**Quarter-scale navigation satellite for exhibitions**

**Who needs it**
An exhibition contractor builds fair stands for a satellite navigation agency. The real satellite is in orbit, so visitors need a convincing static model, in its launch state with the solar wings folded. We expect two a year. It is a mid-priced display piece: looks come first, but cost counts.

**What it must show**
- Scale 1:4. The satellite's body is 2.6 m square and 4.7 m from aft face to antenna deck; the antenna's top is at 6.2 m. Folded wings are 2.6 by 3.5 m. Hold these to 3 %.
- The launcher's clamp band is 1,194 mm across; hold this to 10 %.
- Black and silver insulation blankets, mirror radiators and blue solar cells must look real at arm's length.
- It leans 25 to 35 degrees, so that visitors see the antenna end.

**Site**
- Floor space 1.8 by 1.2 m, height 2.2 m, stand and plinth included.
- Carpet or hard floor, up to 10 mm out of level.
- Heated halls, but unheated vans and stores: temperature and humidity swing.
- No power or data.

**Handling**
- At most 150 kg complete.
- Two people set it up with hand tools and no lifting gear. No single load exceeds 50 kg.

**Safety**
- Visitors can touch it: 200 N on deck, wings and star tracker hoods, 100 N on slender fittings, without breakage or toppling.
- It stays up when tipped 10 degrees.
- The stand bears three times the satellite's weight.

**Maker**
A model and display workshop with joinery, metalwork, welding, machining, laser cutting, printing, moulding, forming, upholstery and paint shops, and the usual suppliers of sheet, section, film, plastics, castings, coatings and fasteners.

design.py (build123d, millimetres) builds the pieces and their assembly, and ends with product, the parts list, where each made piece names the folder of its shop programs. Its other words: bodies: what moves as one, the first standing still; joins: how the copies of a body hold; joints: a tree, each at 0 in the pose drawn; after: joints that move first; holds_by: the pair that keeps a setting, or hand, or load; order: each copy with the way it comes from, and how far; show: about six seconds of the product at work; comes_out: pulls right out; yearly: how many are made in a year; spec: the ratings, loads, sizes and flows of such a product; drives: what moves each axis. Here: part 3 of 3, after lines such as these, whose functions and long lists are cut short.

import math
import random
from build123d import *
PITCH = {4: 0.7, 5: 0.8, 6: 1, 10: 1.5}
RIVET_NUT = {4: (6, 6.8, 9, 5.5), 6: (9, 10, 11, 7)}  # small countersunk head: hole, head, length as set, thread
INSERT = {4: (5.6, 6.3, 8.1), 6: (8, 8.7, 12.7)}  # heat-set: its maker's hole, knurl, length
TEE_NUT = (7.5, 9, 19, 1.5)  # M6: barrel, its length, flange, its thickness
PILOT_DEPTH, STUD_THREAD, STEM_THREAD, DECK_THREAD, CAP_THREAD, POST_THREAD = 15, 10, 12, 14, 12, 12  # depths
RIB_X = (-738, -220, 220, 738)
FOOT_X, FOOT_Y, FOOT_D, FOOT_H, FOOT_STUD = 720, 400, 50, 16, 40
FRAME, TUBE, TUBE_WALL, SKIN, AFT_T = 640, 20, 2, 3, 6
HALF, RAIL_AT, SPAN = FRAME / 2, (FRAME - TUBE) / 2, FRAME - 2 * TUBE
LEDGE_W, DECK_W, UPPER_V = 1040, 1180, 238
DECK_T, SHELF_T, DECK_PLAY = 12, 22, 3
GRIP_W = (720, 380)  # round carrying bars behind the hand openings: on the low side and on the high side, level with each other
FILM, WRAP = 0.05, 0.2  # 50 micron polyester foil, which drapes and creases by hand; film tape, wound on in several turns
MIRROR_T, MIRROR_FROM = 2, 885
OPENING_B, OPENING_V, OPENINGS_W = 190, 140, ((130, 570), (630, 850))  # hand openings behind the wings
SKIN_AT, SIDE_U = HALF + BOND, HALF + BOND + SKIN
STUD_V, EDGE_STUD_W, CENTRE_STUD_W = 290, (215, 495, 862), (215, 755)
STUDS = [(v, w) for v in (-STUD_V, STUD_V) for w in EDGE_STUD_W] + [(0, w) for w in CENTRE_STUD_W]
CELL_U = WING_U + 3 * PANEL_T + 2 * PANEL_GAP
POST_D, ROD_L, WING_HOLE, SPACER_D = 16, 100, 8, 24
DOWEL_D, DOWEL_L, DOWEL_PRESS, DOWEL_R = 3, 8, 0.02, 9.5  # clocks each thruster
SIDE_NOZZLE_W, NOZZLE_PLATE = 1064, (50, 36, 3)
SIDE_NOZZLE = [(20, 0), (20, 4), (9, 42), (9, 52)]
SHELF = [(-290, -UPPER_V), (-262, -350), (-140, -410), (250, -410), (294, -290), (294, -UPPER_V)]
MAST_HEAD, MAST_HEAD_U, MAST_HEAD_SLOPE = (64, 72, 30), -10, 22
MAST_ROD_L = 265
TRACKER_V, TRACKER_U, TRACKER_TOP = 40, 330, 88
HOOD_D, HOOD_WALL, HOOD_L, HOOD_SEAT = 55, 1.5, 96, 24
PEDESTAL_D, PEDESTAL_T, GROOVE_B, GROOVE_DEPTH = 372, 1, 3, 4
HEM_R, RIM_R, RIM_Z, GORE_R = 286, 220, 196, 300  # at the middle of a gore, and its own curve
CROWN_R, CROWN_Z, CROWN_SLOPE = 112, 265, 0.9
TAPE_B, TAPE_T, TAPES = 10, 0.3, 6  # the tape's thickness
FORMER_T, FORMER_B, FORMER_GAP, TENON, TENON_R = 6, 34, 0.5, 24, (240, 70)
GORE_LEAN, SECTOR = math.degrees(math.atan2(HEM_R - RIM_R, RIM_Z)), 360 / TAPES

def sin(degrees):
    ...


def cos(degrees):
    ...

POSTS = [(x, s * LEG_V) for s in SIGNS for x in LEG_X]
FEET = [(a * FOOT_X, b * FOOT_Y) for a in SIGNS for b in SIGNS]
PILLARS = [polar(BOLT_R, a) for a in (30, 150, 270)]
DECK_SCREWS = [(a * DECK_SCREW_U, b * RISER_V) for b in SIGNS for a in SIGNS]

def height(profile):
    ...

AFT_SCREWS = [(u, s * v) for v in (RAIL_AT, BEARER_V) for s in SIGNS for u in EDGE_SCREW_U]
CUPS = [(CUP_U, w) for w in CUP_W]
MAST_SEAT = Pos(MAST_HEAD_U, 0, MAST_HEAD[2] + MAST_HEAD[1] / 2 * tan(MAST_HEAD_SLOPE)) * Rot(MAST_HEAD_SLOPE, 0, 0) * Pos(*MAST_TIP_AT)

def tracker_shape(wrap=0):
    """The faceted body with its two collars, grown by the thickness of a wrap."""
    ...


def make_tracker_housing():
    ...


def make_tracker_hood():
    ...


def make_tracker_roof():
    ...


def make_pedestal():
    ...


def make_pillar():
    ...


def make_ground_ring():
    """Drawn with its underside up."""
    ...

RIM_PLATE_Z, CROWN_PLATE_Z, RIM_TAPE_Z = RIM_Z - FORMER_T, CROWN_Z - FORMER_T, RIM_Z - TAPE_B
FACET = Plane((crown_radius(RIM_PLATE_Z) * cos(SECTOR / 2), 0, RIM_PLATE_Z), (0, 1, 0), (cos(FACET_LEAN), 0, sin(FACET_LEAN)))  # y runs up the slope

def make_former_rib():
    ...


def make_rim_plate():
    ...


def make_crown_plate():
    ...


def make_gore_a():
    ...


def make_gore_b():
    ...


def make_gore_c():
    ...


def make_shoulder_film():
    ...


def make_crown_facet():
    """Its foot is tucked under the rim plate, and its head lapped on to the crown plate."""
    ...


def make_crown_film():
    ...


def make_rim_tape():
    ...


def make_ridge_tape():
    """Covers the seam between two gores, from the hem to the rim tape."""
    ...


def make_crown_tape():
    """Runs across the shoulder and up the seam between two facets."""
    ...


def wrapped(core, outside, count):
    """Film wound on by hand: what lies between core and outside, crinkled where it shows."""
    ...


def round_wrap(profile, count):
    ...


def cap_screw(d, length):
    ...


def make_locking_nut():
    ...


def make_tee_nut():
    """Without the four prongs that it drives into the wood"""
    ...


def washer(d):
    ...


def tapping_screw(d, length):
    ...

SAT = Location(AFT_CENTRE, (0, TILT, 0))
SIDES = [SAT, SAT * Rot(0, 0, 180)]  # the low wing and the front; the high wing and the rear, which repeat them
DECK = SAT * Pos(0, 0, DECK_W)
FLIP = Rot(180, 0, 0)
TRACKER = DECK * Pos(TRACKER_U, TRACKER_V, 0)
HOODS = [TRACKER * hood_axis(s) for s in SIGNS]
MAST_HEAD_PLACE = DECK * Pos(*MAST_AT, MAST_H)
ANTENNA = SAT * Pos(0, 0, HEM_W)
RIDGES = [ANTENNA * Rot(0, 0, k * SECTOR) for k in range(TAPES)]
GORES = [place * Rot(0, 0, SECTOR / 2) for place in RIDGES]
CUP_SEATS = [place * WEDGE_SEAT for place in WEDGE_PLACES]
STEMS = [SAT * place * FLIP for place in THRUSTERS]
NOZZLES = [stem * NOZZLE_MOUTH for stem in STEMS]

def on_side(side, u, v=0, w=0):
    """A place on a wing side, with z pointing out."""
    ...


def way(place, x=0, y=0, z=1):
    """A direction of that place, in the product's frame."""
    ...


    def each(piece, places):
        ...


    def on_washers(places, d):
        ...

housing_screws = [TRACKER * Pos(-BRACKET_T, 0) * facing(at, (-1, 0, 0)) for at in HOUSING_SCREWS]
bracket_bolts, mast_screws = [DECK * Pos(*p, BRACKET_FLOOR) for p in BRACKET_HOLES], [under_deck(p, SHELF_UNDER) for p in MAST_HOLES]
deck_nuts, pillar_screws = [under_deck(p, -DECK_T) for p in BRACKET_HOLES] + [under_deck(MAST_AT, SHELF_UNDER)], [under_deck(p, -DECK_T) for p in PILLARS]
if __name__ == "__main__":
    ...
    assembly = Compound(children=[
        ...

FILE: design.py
        TRACKER * make_tracker_housing(),  # Tracker housing-1
        TRACKER * wrapped(tracker_shape(), tracker_shape(WRAP), 44),  # Tracker wrap-1
        *each(tapping_screw(4.8, 25), on_washers(housing_screws, 5)),  # Housing screw
        *each(make_tracker_hood(), HOODS),  # Tracker hood
        *each(round_wrap([(HOOD_D, HOOD_SEAT), (HOOD_D, HOOD_L)], 22), HOODS),  # Hood wrap
        TRACKER * Pos(0, 0, TRACKER_TOP) * make_tracker_roof(),  # Tracker roof-1
        *each(washer(6), bracket_bolts + deck_nuts + mast_screws + pillar_screws),  # Deck washer
        *each(cap_screw(6, 30), on_washers(bracket_bolts, 6)),  # Bracket screw
        *each(make_locking_nut(), on_washers(deck_nuts, 6)),  # Deck nut

        DECK * Pos(0, 0, -GROOVE_DEPTH) * make_pedestal(),  # Pedestal-1
        *each(make_pillar(), [DECK * Pos(*p) for p in PILLARS]),  # Pillar
        *each(cap_screw(6, 130), on_washers(pillar_screws, 6)),  # Pillar screw
        ANTENNA * Pos(0, 0, DECK_T) * FLIP * make_ground_ring(),  # Ground ring-1
        *each(make_tee_nut(), [ANTENNA * Pos(*p, DECK_T) for p in PILLARS]),  # Tee nut
        *each(make_former_rib(), [place * Plane.XZ.offset(-FORMER_T / 2).location for place in RIDGES]),  # Former rib
        ANTENNA * Pos(0, 0, RIM_PLATE_Z) * make_rim_plate(),  # Rim plate-1
        ANTENNA * Pos(0, 0, CROWN_PLATE_Z) * make_crown_plate(),  # Crown plate-1
        *each(make_gore_a(), GORES[1::3]),  # Gore A
        *each(make_gore_b(), GORES[2::3]),  # Gore B
        *each(make_gore_c(), GORES[0::3]),  # Gore C
        *each(make_crown_facet(), GORES),  # Crown facet
        ANTENNA * Pos(0, 0, RIM_Z) * make_shoulder_film(),  # Shoulder film-1
        ANTENNA * Pos(0, 0, CROWN_Z) * make_crown_film(),  # Crown film-1
        ANTENNA * make_rim_tape(),  # Rim tape-1
        *each(make_ridge_tape(), RIDGES),  # Ridge tape
        *each(make_crown_tape(), RIDGES),  # Crown tape
    ])


# The product

BLACK, SATIN, PLINTH_BLUE, GREY = "#0c0c0e paint", "#26272b paint", "#1c2c78 paint", "#c4c2ba paint"
IVORY, WHITE, SILVER, BARE = "#d8cfbf paint", "#e8e6e0 paint", "#d6d8dc paint", "aluminium"
BLACK_FILM, METALLISED = "#111110 plastic", "chrome"  # the film is bought black, or metallised mirror-bright, and takes no coat
MIRROR = "mirror chrome"
STEEL, TUBING, ALLOY, SHEET = "mild steel S235", "aluminium 6063-T6", "aluminium 6061-T6", "aluminium 5052-H32"
BLANKETS, DRAPED = ["Front blanket", "Rear blanket", "Shelf blanket"], ["Gore A", "Gore B", "Gore C", "Crown facet"]
MADE = {
    (STEEL, BLACK): ["Base plate", "Stiffener", "End stiffener", "Base post", "Post cap", "Foot bar", "High post", "High strut", "Low strut", "Head bar", "Locator"],
    ("free-cutting steel 11SMnPb30", "blackened steel"): ["Guide pin"],
    ("plywood", PLINTH_BLUE): ["Long wall", "Short wall"],
    ("plywood", SATIN): ["Plinth top", "Long fascia", "Short fascia", "Long skirting", "Short skirting"],
    ("plywood", "beech"): ["Plinth rib", "Former rib", "Rim plate", "Crown plate", "Wing spacer"],
    ("plywood", GREY): ["Root panel", "Wing panel", "Outer panel", "Hinge pad"],
    ("plywood", BLACK): ["Deck", "Shelf doubler", "Shelf lug", "Ground ring", "Aft skin", "Side skin", "Front skin", "Rear skin", "Upper wall", "Cup ledge", "Ledge"],
    (TUBING, BARE): ["Cup rail", "Corner rail", "Aft face tube", "Face tube", "Aft side tube", "Side tube", "Brace", "Grip", "Ring bearer", "Riser", "Deck side tube", "Deck face tube", "Guide tube",
                     "Pillar", "Tracker hood"],
    (ALLOY, BARE): ["Mounting bar", "Edge backing rail", "Centre backing rail", "Wing post", "Wing cap", "Thruster stem", "Corner nozzle", "Side nozzle", "Sensor pin", "Mast tip"],
    (ALLOY, IVORY): ["Side cup"],
    (ALLOY, WHITE): ["Upper cup"],
    (SHEET, BARE): ["Nozzle plate", "Holddown base", "Mast plate", "Tracker roof"],
    (SHEET, BLACK): ["Pedestal"],
    (SHEET, "#1746b0 paint"): ["Card stand"],
    ("ABS", "#0c0c0e plastic"): ["Horn", "Sensor post", "Drum", "Drum foot", "Short cone"],
    ("ABS", "#e4e2dc plastic"): ["Horn tip", "Drum cap", "Cone cap"],
    ("ABS", "#8f949a plastic"): ["Yoke", "Wing drive block"],
    ("PVC", "#8f949a plastic"): ["Launch ring"],
    ("acrylic", "#eee8e6 plastic"): ["Caption plate"],
    ("acrylic", MIRROR): ["Mirror panel"],
    ("PC", "#0d2850 plastic"): ["Cell face"],  # its pale lines are scribed into one colour
    ("PET", BLACK_FILM): BLANKETS,
    ("PET", METALLISED): [*DRAPED, "Shoulder film", "Crown film"],
    ("PA12", BLACK): ["Cup wedge", "Sun sensor", "Mast", "Mast head", "Tracker bracket"],
    ("PA12", GREY): ["Earth sensor", "Main nozzle"],
    ("PA12", SILVER): ["Tracker housing"],
}
STANDARD = {
    "Lock nut": "ISO4032 M10", "Foot screw": "ISO10642 M10x25", "Washer M10": "ISO7089 M10", "Stand bolt": "ISO4017 M10x25", "Frame screw": "ISO4762 M6x16", "Rail screw": "ISO4762 M4x10",
    "Skin screw": "ISO7380 M4x16", "Fitting screw": "TAPPING 3.5x16", "Wing rod": f"ROD M5x{ROD_L}", "Stud": "ROD M4x22", "Short stud": "ROD M4x16", "Dowel": f"ISO2338 {DOWEL_D}x{DOWEL_L}",
    "Thruster screw": "ISO10642 M4x16", "Nozzle screw": "ISO4762 M4x20", "Shelf screw": "ISO4762 M5x45", "Cone screw": "ISO4762 M5x25", "Sensor screw": "TAPPING 3.5x45",
    "Mast rod": f"ROD M6x{MAST_ROD_L}", "Mast screw": "ISO4762 M6x50", "Housing screw": "TAPPING 4.8x25", "Bracket screw": "ISO4762 M6x30", "Deck nut": "ISO7040 M6", "Pillar screw": "ISO4762 M6x130",
}


def threaded(d, start, end, male=False):
    return [{"male": male, "d": d, "pitch": PITCH[d], "from": [0, 0, start], "to": [0, 0, end]}]


def bought(what, material=STEEL, finish="zinc steel", **more):
    return {"bought": what, "material": material, "finish": finish, **more}


pieces = {name: {"folder": name.lower().replace(" ", "_"), "material": material, "finish": finish} for (material, finish), names in MADE.items() for name in names}
pieces |= {name: {"bought": size} for name, size in STANDARD.items()}
pieces |= {name: bought("self-adhesive gold polyester tape 10 mm", "PET", "#d9a410 plastic", flexible=True) for name in ("Rim tape", "Ridge tape", "Crown tape")}
pieces |= {name: bought("self-adhesive black polyester film tape 50 mm", "PET", BLACK_FILM, flexible=True) for name in ("Horn wrap", "Drum wrap", "Cone wrap")}
pieces |= {name: bought("self-adhesive metallised polyester film tape 50 mm", "PET", METALLISED, flexible=True) for name in ("Tracker wrap", "Hood wrap")}
pieces |= {f"{where} foam tape": bought("double-sided acrylic foam bonding tape 12 x 1", "foam", "black rubber") for where in ("Side", "Front", "Rear", "Wall", "Ledge")}
pieces |= {f"Rivet nut M{d}": bought(f"blind rivet nut M{d}, small countersunk head", threads=threaded(d, thread - length, -length)) for d, (_, _, length, thread) in RIVET_NUT.items()}
pieces |= {f"Insert M{d}": bought(f"heat-set insert M{d} x {length}, knurl {knurl}, for a hole of {hole}", "brass C360", "brass", threads=threaded(d, 0, -length)) for d, (hole, knurl, length) in INSERT.items()}
pieces |= {
    "Washer M5": bought("large washer ISO 7093, 5.3 x 15 x 1.2"),
    "Deck washer": bought("large washer ISO 7093, 6.4 x 18 x 1.6"),
    "Tee nut": bought("pronged tee nut M6 x 9", threads=threaded(6, TEE_NUT[3], -TEE_NUT[1])),
    "Deck screw": bought("furniture connector bolt M6 x 25, flat head 17", finish="blackened steel", threads=threaded(6, 0, -25, male=True)),
    "Levelling foot": bought("levelling foot M10 x 40, pad 50", grams=110, threads=threaded(10, FOOT_H, FOOT_H + FOOT_STUD, male=True)),
}
for name in ("Side cup", "Upper cup", "Mast tip"):
    pieces[name]["threads"] = threaded(4, 0, STUD_THREAD)
pieces["Tracker hood"]["inside"] = "black paint"
for name in ("Foot screw", "Skin screw"):
    pieces[name]["finish"] = "blackened steel"
for name in BLANKETS + DRAPED:
    pieces[name]["set"] = True
for name in [*BLANKETS, "Shoulder film", "Crown film"]:
    pieces[name]["flexible"] = True


def named(piece, *numbers):
    return [f"{piece}-{n}" for n in numbers or [1]]


def run(piece, first, last):
    return named(piece, *range(first, last + 1))


def per_wing(piece, n):
    return run(piece, len(STUDS) * (n - 1) + 1, len(STUDS) * n)


def put(copies, comes_from=(0, 0, 1), travel=60):
    return {"put": [copies] if isinstance(copies, str) else copies, "from": list(comes_from), "travel": travel}


def fed(copies, *moves):
    """Pieces that come in round a corner: (direction, distance) for each move, from their place outward."""
    return {"put": copies, "path": [[c * distance for c in direction] for direction, distance in moves]}


def wound(copy):
    return {"put": [copy], "in_place": "wound"}


def group(name, *steps):
    return {"group": name, "steps": list(steps)}


def minus(direction):
    return [-c for c in direction]


def joined(how, one, *others):
    return [[one, other, how] for other in others]


U, V, W, BELOW = way(SAT, 1, 0, 0), way(SAT, 0, 1, 0), way(SAT), (0, 0, -1)
OUT, FORE = {1: U, 2: minus(U)}, {1: minus(V), 2: V}
BOTH = (1, 2)
FACE_RAILS = {1: ("Cup rail-1", "Corner rail-1"), 2: ("Corner rail-3", "Corner rail-2")}
SIDE_RAILS = {1: ("Cup rail-1", "Corner rail-3"), 2: ("Corner rail-2", "Corner rail-1")}
FACE_TUBES = {n: [f"Aft face tube-{n}", *named("Face tube", n, n + 2)] for n in BOTH}
SIDE_TUBES = {n: [f"Aft side tube-{n}", *named("Side tube", n, n + 2)] for n in BOTH}
FACE_RISERS, SIDE_RISERS = {1: named("Riser", 1, 4), 2: named("Riser", 2, 3)}, {1: named("Riser", 1, 2), 2: named("Riser", 3, 4)}
FACE, DECK_TUBE, LEDGE = {1: "Front", 2: "Rear"}, {1: "Guide tube-1", 2: "Deck face tube-1"}, {1: "Cup ledge-1", 2: "Ledge-1"}
SPACERS = {(n, k): per_wing("Wing spacer", 2 * n + k - 1) for n in BOTH for k in (0, 1)}
CROSS_BOARDS = named("Short wall", 1, 2) + run("Plinth rib", 1, len(RIB_X))
GORE_COPIES, FACETS = [f"Gore {kind}-{n}" for n in BOTH for kind in "CAB"], run("Crown facet", 1, TAPES)

# Frame, rail, thruster, mast and pillar screws, wing rods and posts and all studs go in with thread locker, which no join names
joins = joined("weld", "Base plate-1", *named("Stiffener", 1, 2), *named("End stiffener", 1, 2), *run("Base post", 1, 4))  # MIG, stitched along the stiffeners
joins += [[f"Stiffener-{n}", f"End stiffener-{k}", "weld"] for n in BOTH for k in BOTH]
joins += [[f"Base post-{n}", f"Post cap-{n}", "weld"] for n in range(1, len(POSTS) + 1)]
joins += joined("crimp", "Cup rail-1", *run("Rivet nut M4", 1, len(CUPS)))

for n in BOTH:
    loop = [f"{piece}-{n}" for piece in ("Foot bar", "High post", "High strut", "Head bar", "Low strut", "Foot bar")]
    joins += [[a, b, "weld"] for a, b in zip(loop, loop[1:])]  # MIG, ground flush where it shows
    joins += joined("weld", f"Head bar-{n}", f"Locator-{n}")  # from below, so that the seat stays flat
    # TIG in a square jig; the frame is then drilled, and its beads are ground flush where skins, rails and deck lie
    joins += [[tube, rail, "weld"] for tube in [*FACE_TUBES[n], f"Brace-{n}"] for rail in FACE_RAILS[n]] + [[tube, rail, "weld"] for tube in SIDE_TUBES[n] for rail in SIDE_RAILS[n]]
    joins += [[tube, riser, "weld"] for tube in (SIDE_TUBES[n][-1], f"Deck side tube-{n}") for riser in SIDE_RISERS[n]] + joined("weld", DECK_TUBE[n], *FACE_RISERS[n])
    joins += joined("weld", f"Grip-{n}", *SIDE_RAILS[n]) + joined("weld", f"Ring bearer-{n}", *named("Aft side tube", *BOTH))
    joins += joined("crimp", f"Ring bearer-{n}", *run("Rivet nut M4", 3 * n + 9, 3 * n + 11))
    joins += joined("crimp", f"Aft face tube-{n}", *run("Rivet nut M4", 3 * n + 3, 3 * n + 5)) + joined("crimp", DECK_TUBE[n], *named("Rivet nut M6", 2 * n - 1, 2 * n))
    joins += joined("glue", f"Side foam tape-{n}", f"Side skin-{n}", *SIDE_RAILS[n], *SIDE_TUBES[n], *SIDE_RISERS[n], f"Deck side tube-{n}")
    joins += joined("glue", f"{FACE[n]} foam tape-1", f"{FACE[n]} skin-1", *FACE_RAILS[n], *FACE_TUBES[n])
    joins += joined("glue", f"Wall foam tape-{n}", f"Upper wall-{n}", *FACE_RISERS[n], DECK_TUBE[n])
    joins += joined("glue", f"Ledge foam tape-{n}", LEDGE[n], FACE_TUBES[n][-1], SIDE_TUBES[1][-1], SIDE_TUBES[2][-1])
    joins += joined("glue", f"Long wall-{n}", *CROSS_BOARDS) + joined("glue", "Plinth top-1", f"Long fascia-{n}", f"Short fascia-{n}", f"Long wall-{n}")
    joins += [[f"{size} {board}-{n}", f"{size} wall-{3 - n}", "glue"] for size in ("Long", "Short") for board in ("fascia", "skirting")]
    joins += joined("glue", f"Mirror panel-{n}", f"Side skin-{n}", f"Sun sensor-{n}", f"Wing drive block-{n}") + joined("glue", f"Side skin-{n}", *per_wing("Holddown base", n))
    joins += joined("glue", f"Root panel-{n}", f"Yoke-{n}", *named("Hinge pad", 2 * n - 1, 2 * n), *SPACERS[n, 0])
    joins += joined("glue", f"Wing panel-{n}", *SPACERS[n, 0], *SPACERS[n, 1]) + joined("glue", f"Outer panel-{n}", *SPACERS[n, 1], f"Cell face-{n}")
    joins += joined("glue", f"Tracker hood-{n}", "Tracker housing-1", f"Hood wrap-{n}")
    joins += [[a, b, "glue"] for a, b in ((f"Sensor pin-{n}", f"Sun sensor-{n}"), (f"{FACE[n]} blanket-1", f"{FACE[n]} skin-1"), (f"Upper wall-{n}", LEDGE[n]), (f"Guide pin-{n}", "Deck-1"))]
for k in range(TAPES):
    joins += joined("glue", f"Former rib-{k + 1}", "Ground ring-1", "Rim plate-1", "Crown plate-1")
    joins += joined("glue", GORE_COPIES[k], "Ground ring-1", "Rim plate-1", "Rim tape-1") + joined("glue", FACETS[k], "Rim plate-1", "Crown plate-1")
    joins += joined("glue", f"Ridge tape-{k + 1}", GORE_COPIES[k - 1], GORE_COPIES[k]) + joined("glue", f"Crown tape-{k + 1}", FACETS[k - 1], FACETS[k], "Shoulder film-1")
joins += [[a, b, "glue"] for a, b in (
    ("Shelf doubler-1", "Deck-1"), ("Shelf lug-1", "Shelf doubler-1"), ("Shelf blanket-1", "Deck-1"), ("Shelf blanket-1", "Shelf doubler-1"), ("Horn tip-1", "Horn-1"), ("Horn tip-2", "Sensor post-1"), ("Drum foot-1", "Drum-1"),
    ("Drum cap-1", "Drum-1"), ("Cone cap-1", "Short cone-1"), ("Horn wrap-1", "Horn-1"), ("Drum wrap-1", "Drum-1"), ("Cone wrap-1", "Short cone-1"), ("Tracker wrap-1", "Tracker housing-1"),
    ("Tracker roof-1", "Tracker bracket-1"), ("Mast head-1", "Mast-1"), ("Shoulder film-1", "Rim plate-1"), ("Crown film-1", "Crown plate-1"),
    *zip(run("Corner nozzle", 1, 4), run("Thruster stem", 1, 4)))]
joins += [[f"Dowel-{n}", f"Thruster stem-{n}", "press"] for n in range(1, len(STEMS) + 1)] + joined("press", "Ground ring-1", *run("Tee nut", 1, len(PILLARS)))
joins += [[f"Insert M4-{n}", f"Cup wedge-{n}", "press"] for n in BOTH] + joined("press", "Mast head-1", "Insert M4-3", "Insert M6-1") + joined("press", "Mast-1", *named("Insert M6", 2, 3))
joins += [[rib, "Base plate-1", "rests"] for rib in run("Plinth rib", 1, len(RIB_X))]  # the plinth is a cover that lifts off; the foot bars locate it
joins += [["Caption plate-1", "Plinth top-1", "rests"], ["Card stand-1", "Plinth top-1", "rests"]]


def trestle(n):
    return group(f"trestle {n}", put(f"Head bar-{n}"), put([f"High strut-{n}", f"Low strut-{n}"], minus(W)), put(f"High post-{n}", BELOW), put(f"Foot bar-{n}", BELOW),
                 put(f"Locator-{n}"))


def ladder(n):
    return group(f"ladder {n}", put(FACE_RAILS[n][0]), put([*FACE_TUBES[n], f"Brace-{n}"], minus(U)), put(FACE_RAILS[n][1], minus(U)))


def side_cover(n):
    return group(f"side cover {n}", put(f"Side skin-{n}"), put([f"Mirror panel-{n}", *per_wing("Holddown base", n)], OUT[n]),
                 put([f"Nozzle plate-{n}", f"Sun sensor-{n}", f"Wing drive block-{n}"], OUT[n]),
                 put([f"Side nozzle-{n}", f"Sensor pin-{n}"], OUT[n]), put(f"Nozzle plate-{n + 2}", OUT[3 - n]), put(f"Nozzle screw-{n}", OUT[3 - n]))


def wing(n):
    """Glued up on the bench, round pins in its holes, so that it goes on and comes off as one."""
    return group(f"wing {n}", put(f"Root panel-{n}"), put([f"Yoke-{n}", *named("Hinge pad", 2 * n - 1, 2 * n)], OUT[3 - n]),
                 *(put(copies, OUT[n]) for copies in (SPACERS[n, 0], f"Wing panel-{n}", SPACERS[n, 1], f"Outer panel-{n}", f"Cell face-{n}")))


def rail_steps(n):
    return [fed([*named("Edge backing rail", 2 * n - 1, 2 * n), f"Centre backing rail-{n}"], (OUT[3 - n], 40), (W, DECK_W)), put(run("Rail screw", 9 * n - 8, 9 * n), OUT[n])]


def cover_steps(n, ledge_piece):
    return [put(f"Wall foam tape-{n}", FORE[n]), put(f"Upper wall-{n}", FORE[n]), put(f"Ledge foam tape-{n}", W), put(ledge_piece, W),
            put(f"{FACE[n]} foam tape-1", FORE[n]), put(f"@face cover {n}", FORE[n])]


HEAD_UP = way(MAST_HEAD_PLACE * MAST_SEAT)
deck_groups = [
    group("mast head", put("Mast head-1"), put("Insert M6-1", minus(W)), put("Insert M4-3", HEAD_UP), put("Short stud-3", HEAD_UP), put("Mast plate-1", HEAD_UP), put("Mast tip-1", HEAD_UP), put("Mast rod-1", minus(W))),
    group("mast", put("Mast-1"), put(named("Insert M6", 2, 3), minus(W)), put("@mast head", W, MAST_ROD_L)),
    group("tracker", put("Tracker housing-1"), wound("Tracker wrap-1"), *(put(f"Tracker hood-{n}", way(place)) for n, place in enumerate(HOODS, 1)), wound("Hood wrap-1"), wound("Hood wrap-2"),
          put("Tracker bracket-1", minus(U)), put(run("Washer M5", 5, 8), minus(U)), put(run("Housing screw", 1, 4), minus(U)), put("Tracker roof-1", W)),
    group("drum", put("Drum-1"), put("Drum foot-1", minus(W)), wound("Drum wrap-1"), put("Drum cap-1", W)),
    group("horn", put("Horn-1"), wound("Horn wrap-1"), put("Horn tip-1", W)),
    group("cone", put("Short cone-1"), wound("Cone wrap-1"), put("Cone cap-1", W)),
    group("antenna", put("Ground ring-1"), put(run("Tee nut", 1, 3), W), put(run("Former rib", 1, TAPES), W), put("Rim plate-1", W, 100), put("Crown plate-1", W),
          *(put(copy, way(place, cos(GORE_LEAN), 0, sin(GORE_LEAN))) for copy, place in zip(GORE_COPIES, GORES)),
          *(put(copy, way(place * FACET.location, 0, 1, 0), 130) for copy, place in zip(FACETS, GORES)),
          put(["Shoulder film-1", "Crown film-1"], W, 100), wound("Rim tape-1"), put(run("Ridge tape", 1, TAPES), W, 280), put(run("Crown tape", 1, TAPES), W, 100)),
    group("deck", put("Deck-1"), put("Shelf doubler-1", minus(W)), put(named("Guide pin", 1, 2), W), put("Shelf blanket-1", W), put("Shelf lug-1", minus(W)),
          put(["@horn", "Sensor post-1", "@drum", "@cone", "Earth sensor-1", "@tracker"], W), put("@mast", W, 80), put("Horn tip-2", W),
          put(run("Deck washer", 1, 4), W), put(run("Bracket screw", 1, 4), W), put(run("Washer M5", 1, 4) + run("Deck washer", 5, 11), minus(W)),
          put([*run("Shelf screw", 1, 3), "Cone screw-1", *named("Sensor screw", 1, 2), *named("Mast screw", 1, 2), *run("Deck nut", 1, 5)], minus(W)),
          put(["Pedestal-1", *run("Pillar", 1, 3)], W), put("@antenna", W, 300), put(run("Deck washer", 12, 14), minus(W)), put(run("Pillar screw", 1, 3), minus(W), 140)),
]
order = [
    group("plinth", put("Long wall-1"), put(CROSS_BOARDS, (0, -1, 0)), put("Long wall-2", (0, -1, 0)), put("Plinth top-1"),
          *(put([f"{size} fascia-{n}", f"{size} skirting-{n}"], direction) for size, n, direction in (("Long", 1, (0, -1, 0)), ("Long", 2, (0, 1, 0)), ("Short", 1, (1, 0, 0)), ("Short", 2, (-1, 0, 0))))),
    trestle(1), trestle(2),
    *(group(f"foot {n}", put(f"Levelling foot-{n}"), put(f"Lock nut-{n}")) for n in range(1, len(FEET) + 1)),
    *(group(f"post {n}", put(f"Post cap-{n}"), put(f"Base post-{n}", BELOW)) for n in range(1, len(POSTS) + 1)),
    group("base", put("Base plate-1"), put([f"@post {n}" for n in range(1, len(POSTS) + 1)]), put(named("Stiffener", 1, 2)), put(named("End stiffener", 1, 2)),
          put([f"@foot {n}" for n in range(1, len(FEET) + 1)], BELOW)),
    ladder(1), ladder(2),
    group("frame", put("@ladder 1"), put([*SIDE_TUBES[1], *SIDE_TUBES[2], *named("Grip", *BOTH)], V), put("@ladder 2", V), put(named("Ring bearer", *BOTH), minus(W)),
          put(run("Riser", 1, 4), W), put(named("Deck side tube", 1, 2), W), put(list(DECK_TUBE.values()), W),
          put(run("Rivet nut M4", 1, 5), FORE[1]), put(run("Rivet nut M4", 6, 17), minus(W)), put(run("Rivet nut M6", 1, 4), W)),
    *(group(f"thruster {n}", put(f"Thruster stem-{n}"), put(f"Dowel-{n}", W), put(f"Corner nozzle-{n}", way(place), 20)) for n, place in enumerate(NOZZLES, 1)),
    group("aft cover", put("Aft skin-1"), put(["Launch ring-1", "Main nozzle-1", *(f"@thruster {n}" for n in range(1, len(STEMS) + 1))], minus(W)),
          put(run("Fitting screw", 1, 5) + run("Thruster screw", 1, 4), W)),
    side_cover(1), side_cover(2), wing(1), wing(2),
    *(group(f"face cover {n}", put(f"{FACE[n]} skin-1"), put(f"{FACE[n]} blanket-1", FORE[n])) for n in BOTH),
    *(group(f"wedge {n}", put(f"Cup wedge-{n}"), put(f"Insert M4-{n}", way(seat))) for n, seat in enumerate(CUP_SEATS, 1)),
    group("cup ledge", put("Cup ledge-1"), put(["@wedge 1", "@wedge 2"], W), put(run("Fitting screw", 6, 9), minus(W))),
    group("body", put("@frame"), put(named("Mounting bar", *BOTH), minus(W)), put(run("Frame screw", 1, 8), W), *rail_steps(1), *rail_steps(2),
          put("@aft cover", minus(W)), put(run("Skin screw", 1, len(AFT_SCREWS)), minus(W)),
          *(put(copy, OUT[n]) for n in BOTH for copy in (f"Side foam tape-{n}", f"@side cover {n}")),
          *cover_steps(1, "@cup ledge"), *cover_steps(2, "Ledge-1"),
          *(put(per_wing(piece, n), OUT[n], 120) for n in BOTH for piece in ("Wing rod", "Wing post"))),
    *deck_groups,
    put("@base"), put("@plinth", travel=300), put(["@trestle 1", "@trestle 2"]), put(run("Foot screw", 1, 4), travel=30),
    put("@body", travel=150),  # two carry it by its grips, without wings and deck, and lower it plumb over the locators
    *(fed(named(piece, 2 * n - 1, 2 * n), (minus(W), 35), (FORE[n], 400)) for n in BOTH for piece in ("Washer M10", "Stand bolt")),
    *(put(copies, OUT[n], 120) for n in BOTH for copies in (f"@wing {n}", per_wing("Wing cap", n))),
    put("@deck", W, 100), put(run("Deck screw", 1, 4), W, 30),
    put(run("Stud", 1, 5), FORE[1]), put(run("Side cup", 1, 5), FORE[1]), *(put(f"{piece}-{n}", way(seat), 20) for n, seat in enumerate(CUP_SEATS, 1) for piece in ("Short stud", "Upper cup")),
    put(["Caption plate-1", "Card stand-1"], travel=20),
]

# The model is passive: it has no drives, cables or supply. Its tilt and folded wings are fixed; sensors, nozzles and wing drives are dummies.
# The ways inside are the deck, which comes off for transport, the openings behind the wings, and the aft skin
deck_copies = [copy for built in deck_groups for step in built["steps"] for copy in step["put"] if not copy.startswith("@")]
UNSCREWED, LIFT = 26 * 360, 220  # screws and deck are carried right away; their ranges end where they are free
screw_joints = [f"deck screw {n}" for n in range(1, len(DECK_SCREWS) + 1)]
undone = {name: UNSCREWED for name in screw_joints}


def hand(copy, newtons, direction, place):
    return {"on": copy, "newtons": newtons, "way": list(direction), "at": list(place.position)}


product = {
    "name": "Navigation satellite exhibition model, 1:4",
    "yearly": 2,
    "pieces": pieces,
    "bodies": {"exhibit": [], "deck": deck_copies, **{name: [f"Deck screw-{n}"] for n, name in enumerate(screw_joints, 1)}},
    "joins": joins,
    "joints": [
        *({"name": name, "type": "screw", "on": "exhibit", "moves": name, "at": list((DECK * Pos(*p)).position), "axis": W, "pitch": PITCH[6], "range": [0, UNSCREWED], "comes_out": True} for name, p in zip(screw_joints, DECK_SCREWS)),
        {"name": "deck lift", "type": "slide", "on": "exhibit", "moves": "deck", "at": list(DECK.position), "axis": W, "range": [0, LIFT], "comes_out": True, "after": undone, "holds_by": "hand"},
    ],
    "drives": [],
    "order": order,
    "show": [{"move": undone, "seconds": 1.5}, {"move": {"deck lift": LIFT}, "seconds": 1.5}, {"move": {"deck lift": 0}, "seconds": 1.5}, {"move": dict.fromkeys(screw_joints, 0), "seconds": 1.5}],
    "spec": {
        "grams": 120000,
        "loads": [  # a visitor's hand: on the shelf, between a wing's studs, and on what stands out
            hand("Deck-1", 200, V, DECK * Pos(0, SHELF[2][1], -DECK_T / 2)),
            hand("Outer panel-1", 200, minus(U), on_side(SAT, CELL_U, STUD_V / 2, (EDGE_STUD_W[1] + EDGE_STUD_W[2]) / 2)),  # through the cell face, which is bonded all over it
            hand("Mast head-1", 100, U, MAST_HEAD_PLACE * Pos(MAST_HEAD_U - MAST_HEAD[0] / 2, 0, MAST_HEAD[2] / 2)),
            hand("Tracker hood-1", 200, BELOW, HOODS[0] * Pos(HOOD_D / 2, 0, HOOD_L)),
            hand("Side nozzle-2", 100, OUT[2], on_side(SIDES[1], SIDE_U + MIRROR_T + NOZZLE_PLATE[2] + height(SIDE_NOZZLE), SIDE_NOZZLE[0][0] / 2, SIDE_NOZZLE_W)),
            hand("Grip-1", 210, minus(BELOW), Pos(0, 0, -TUBE / 2) * SAT * Pos(RAIL_AT, OPENING_V, GRIP_W[0])),  # the crew's hand: the whole bare body on one grip
        ],
    },
}
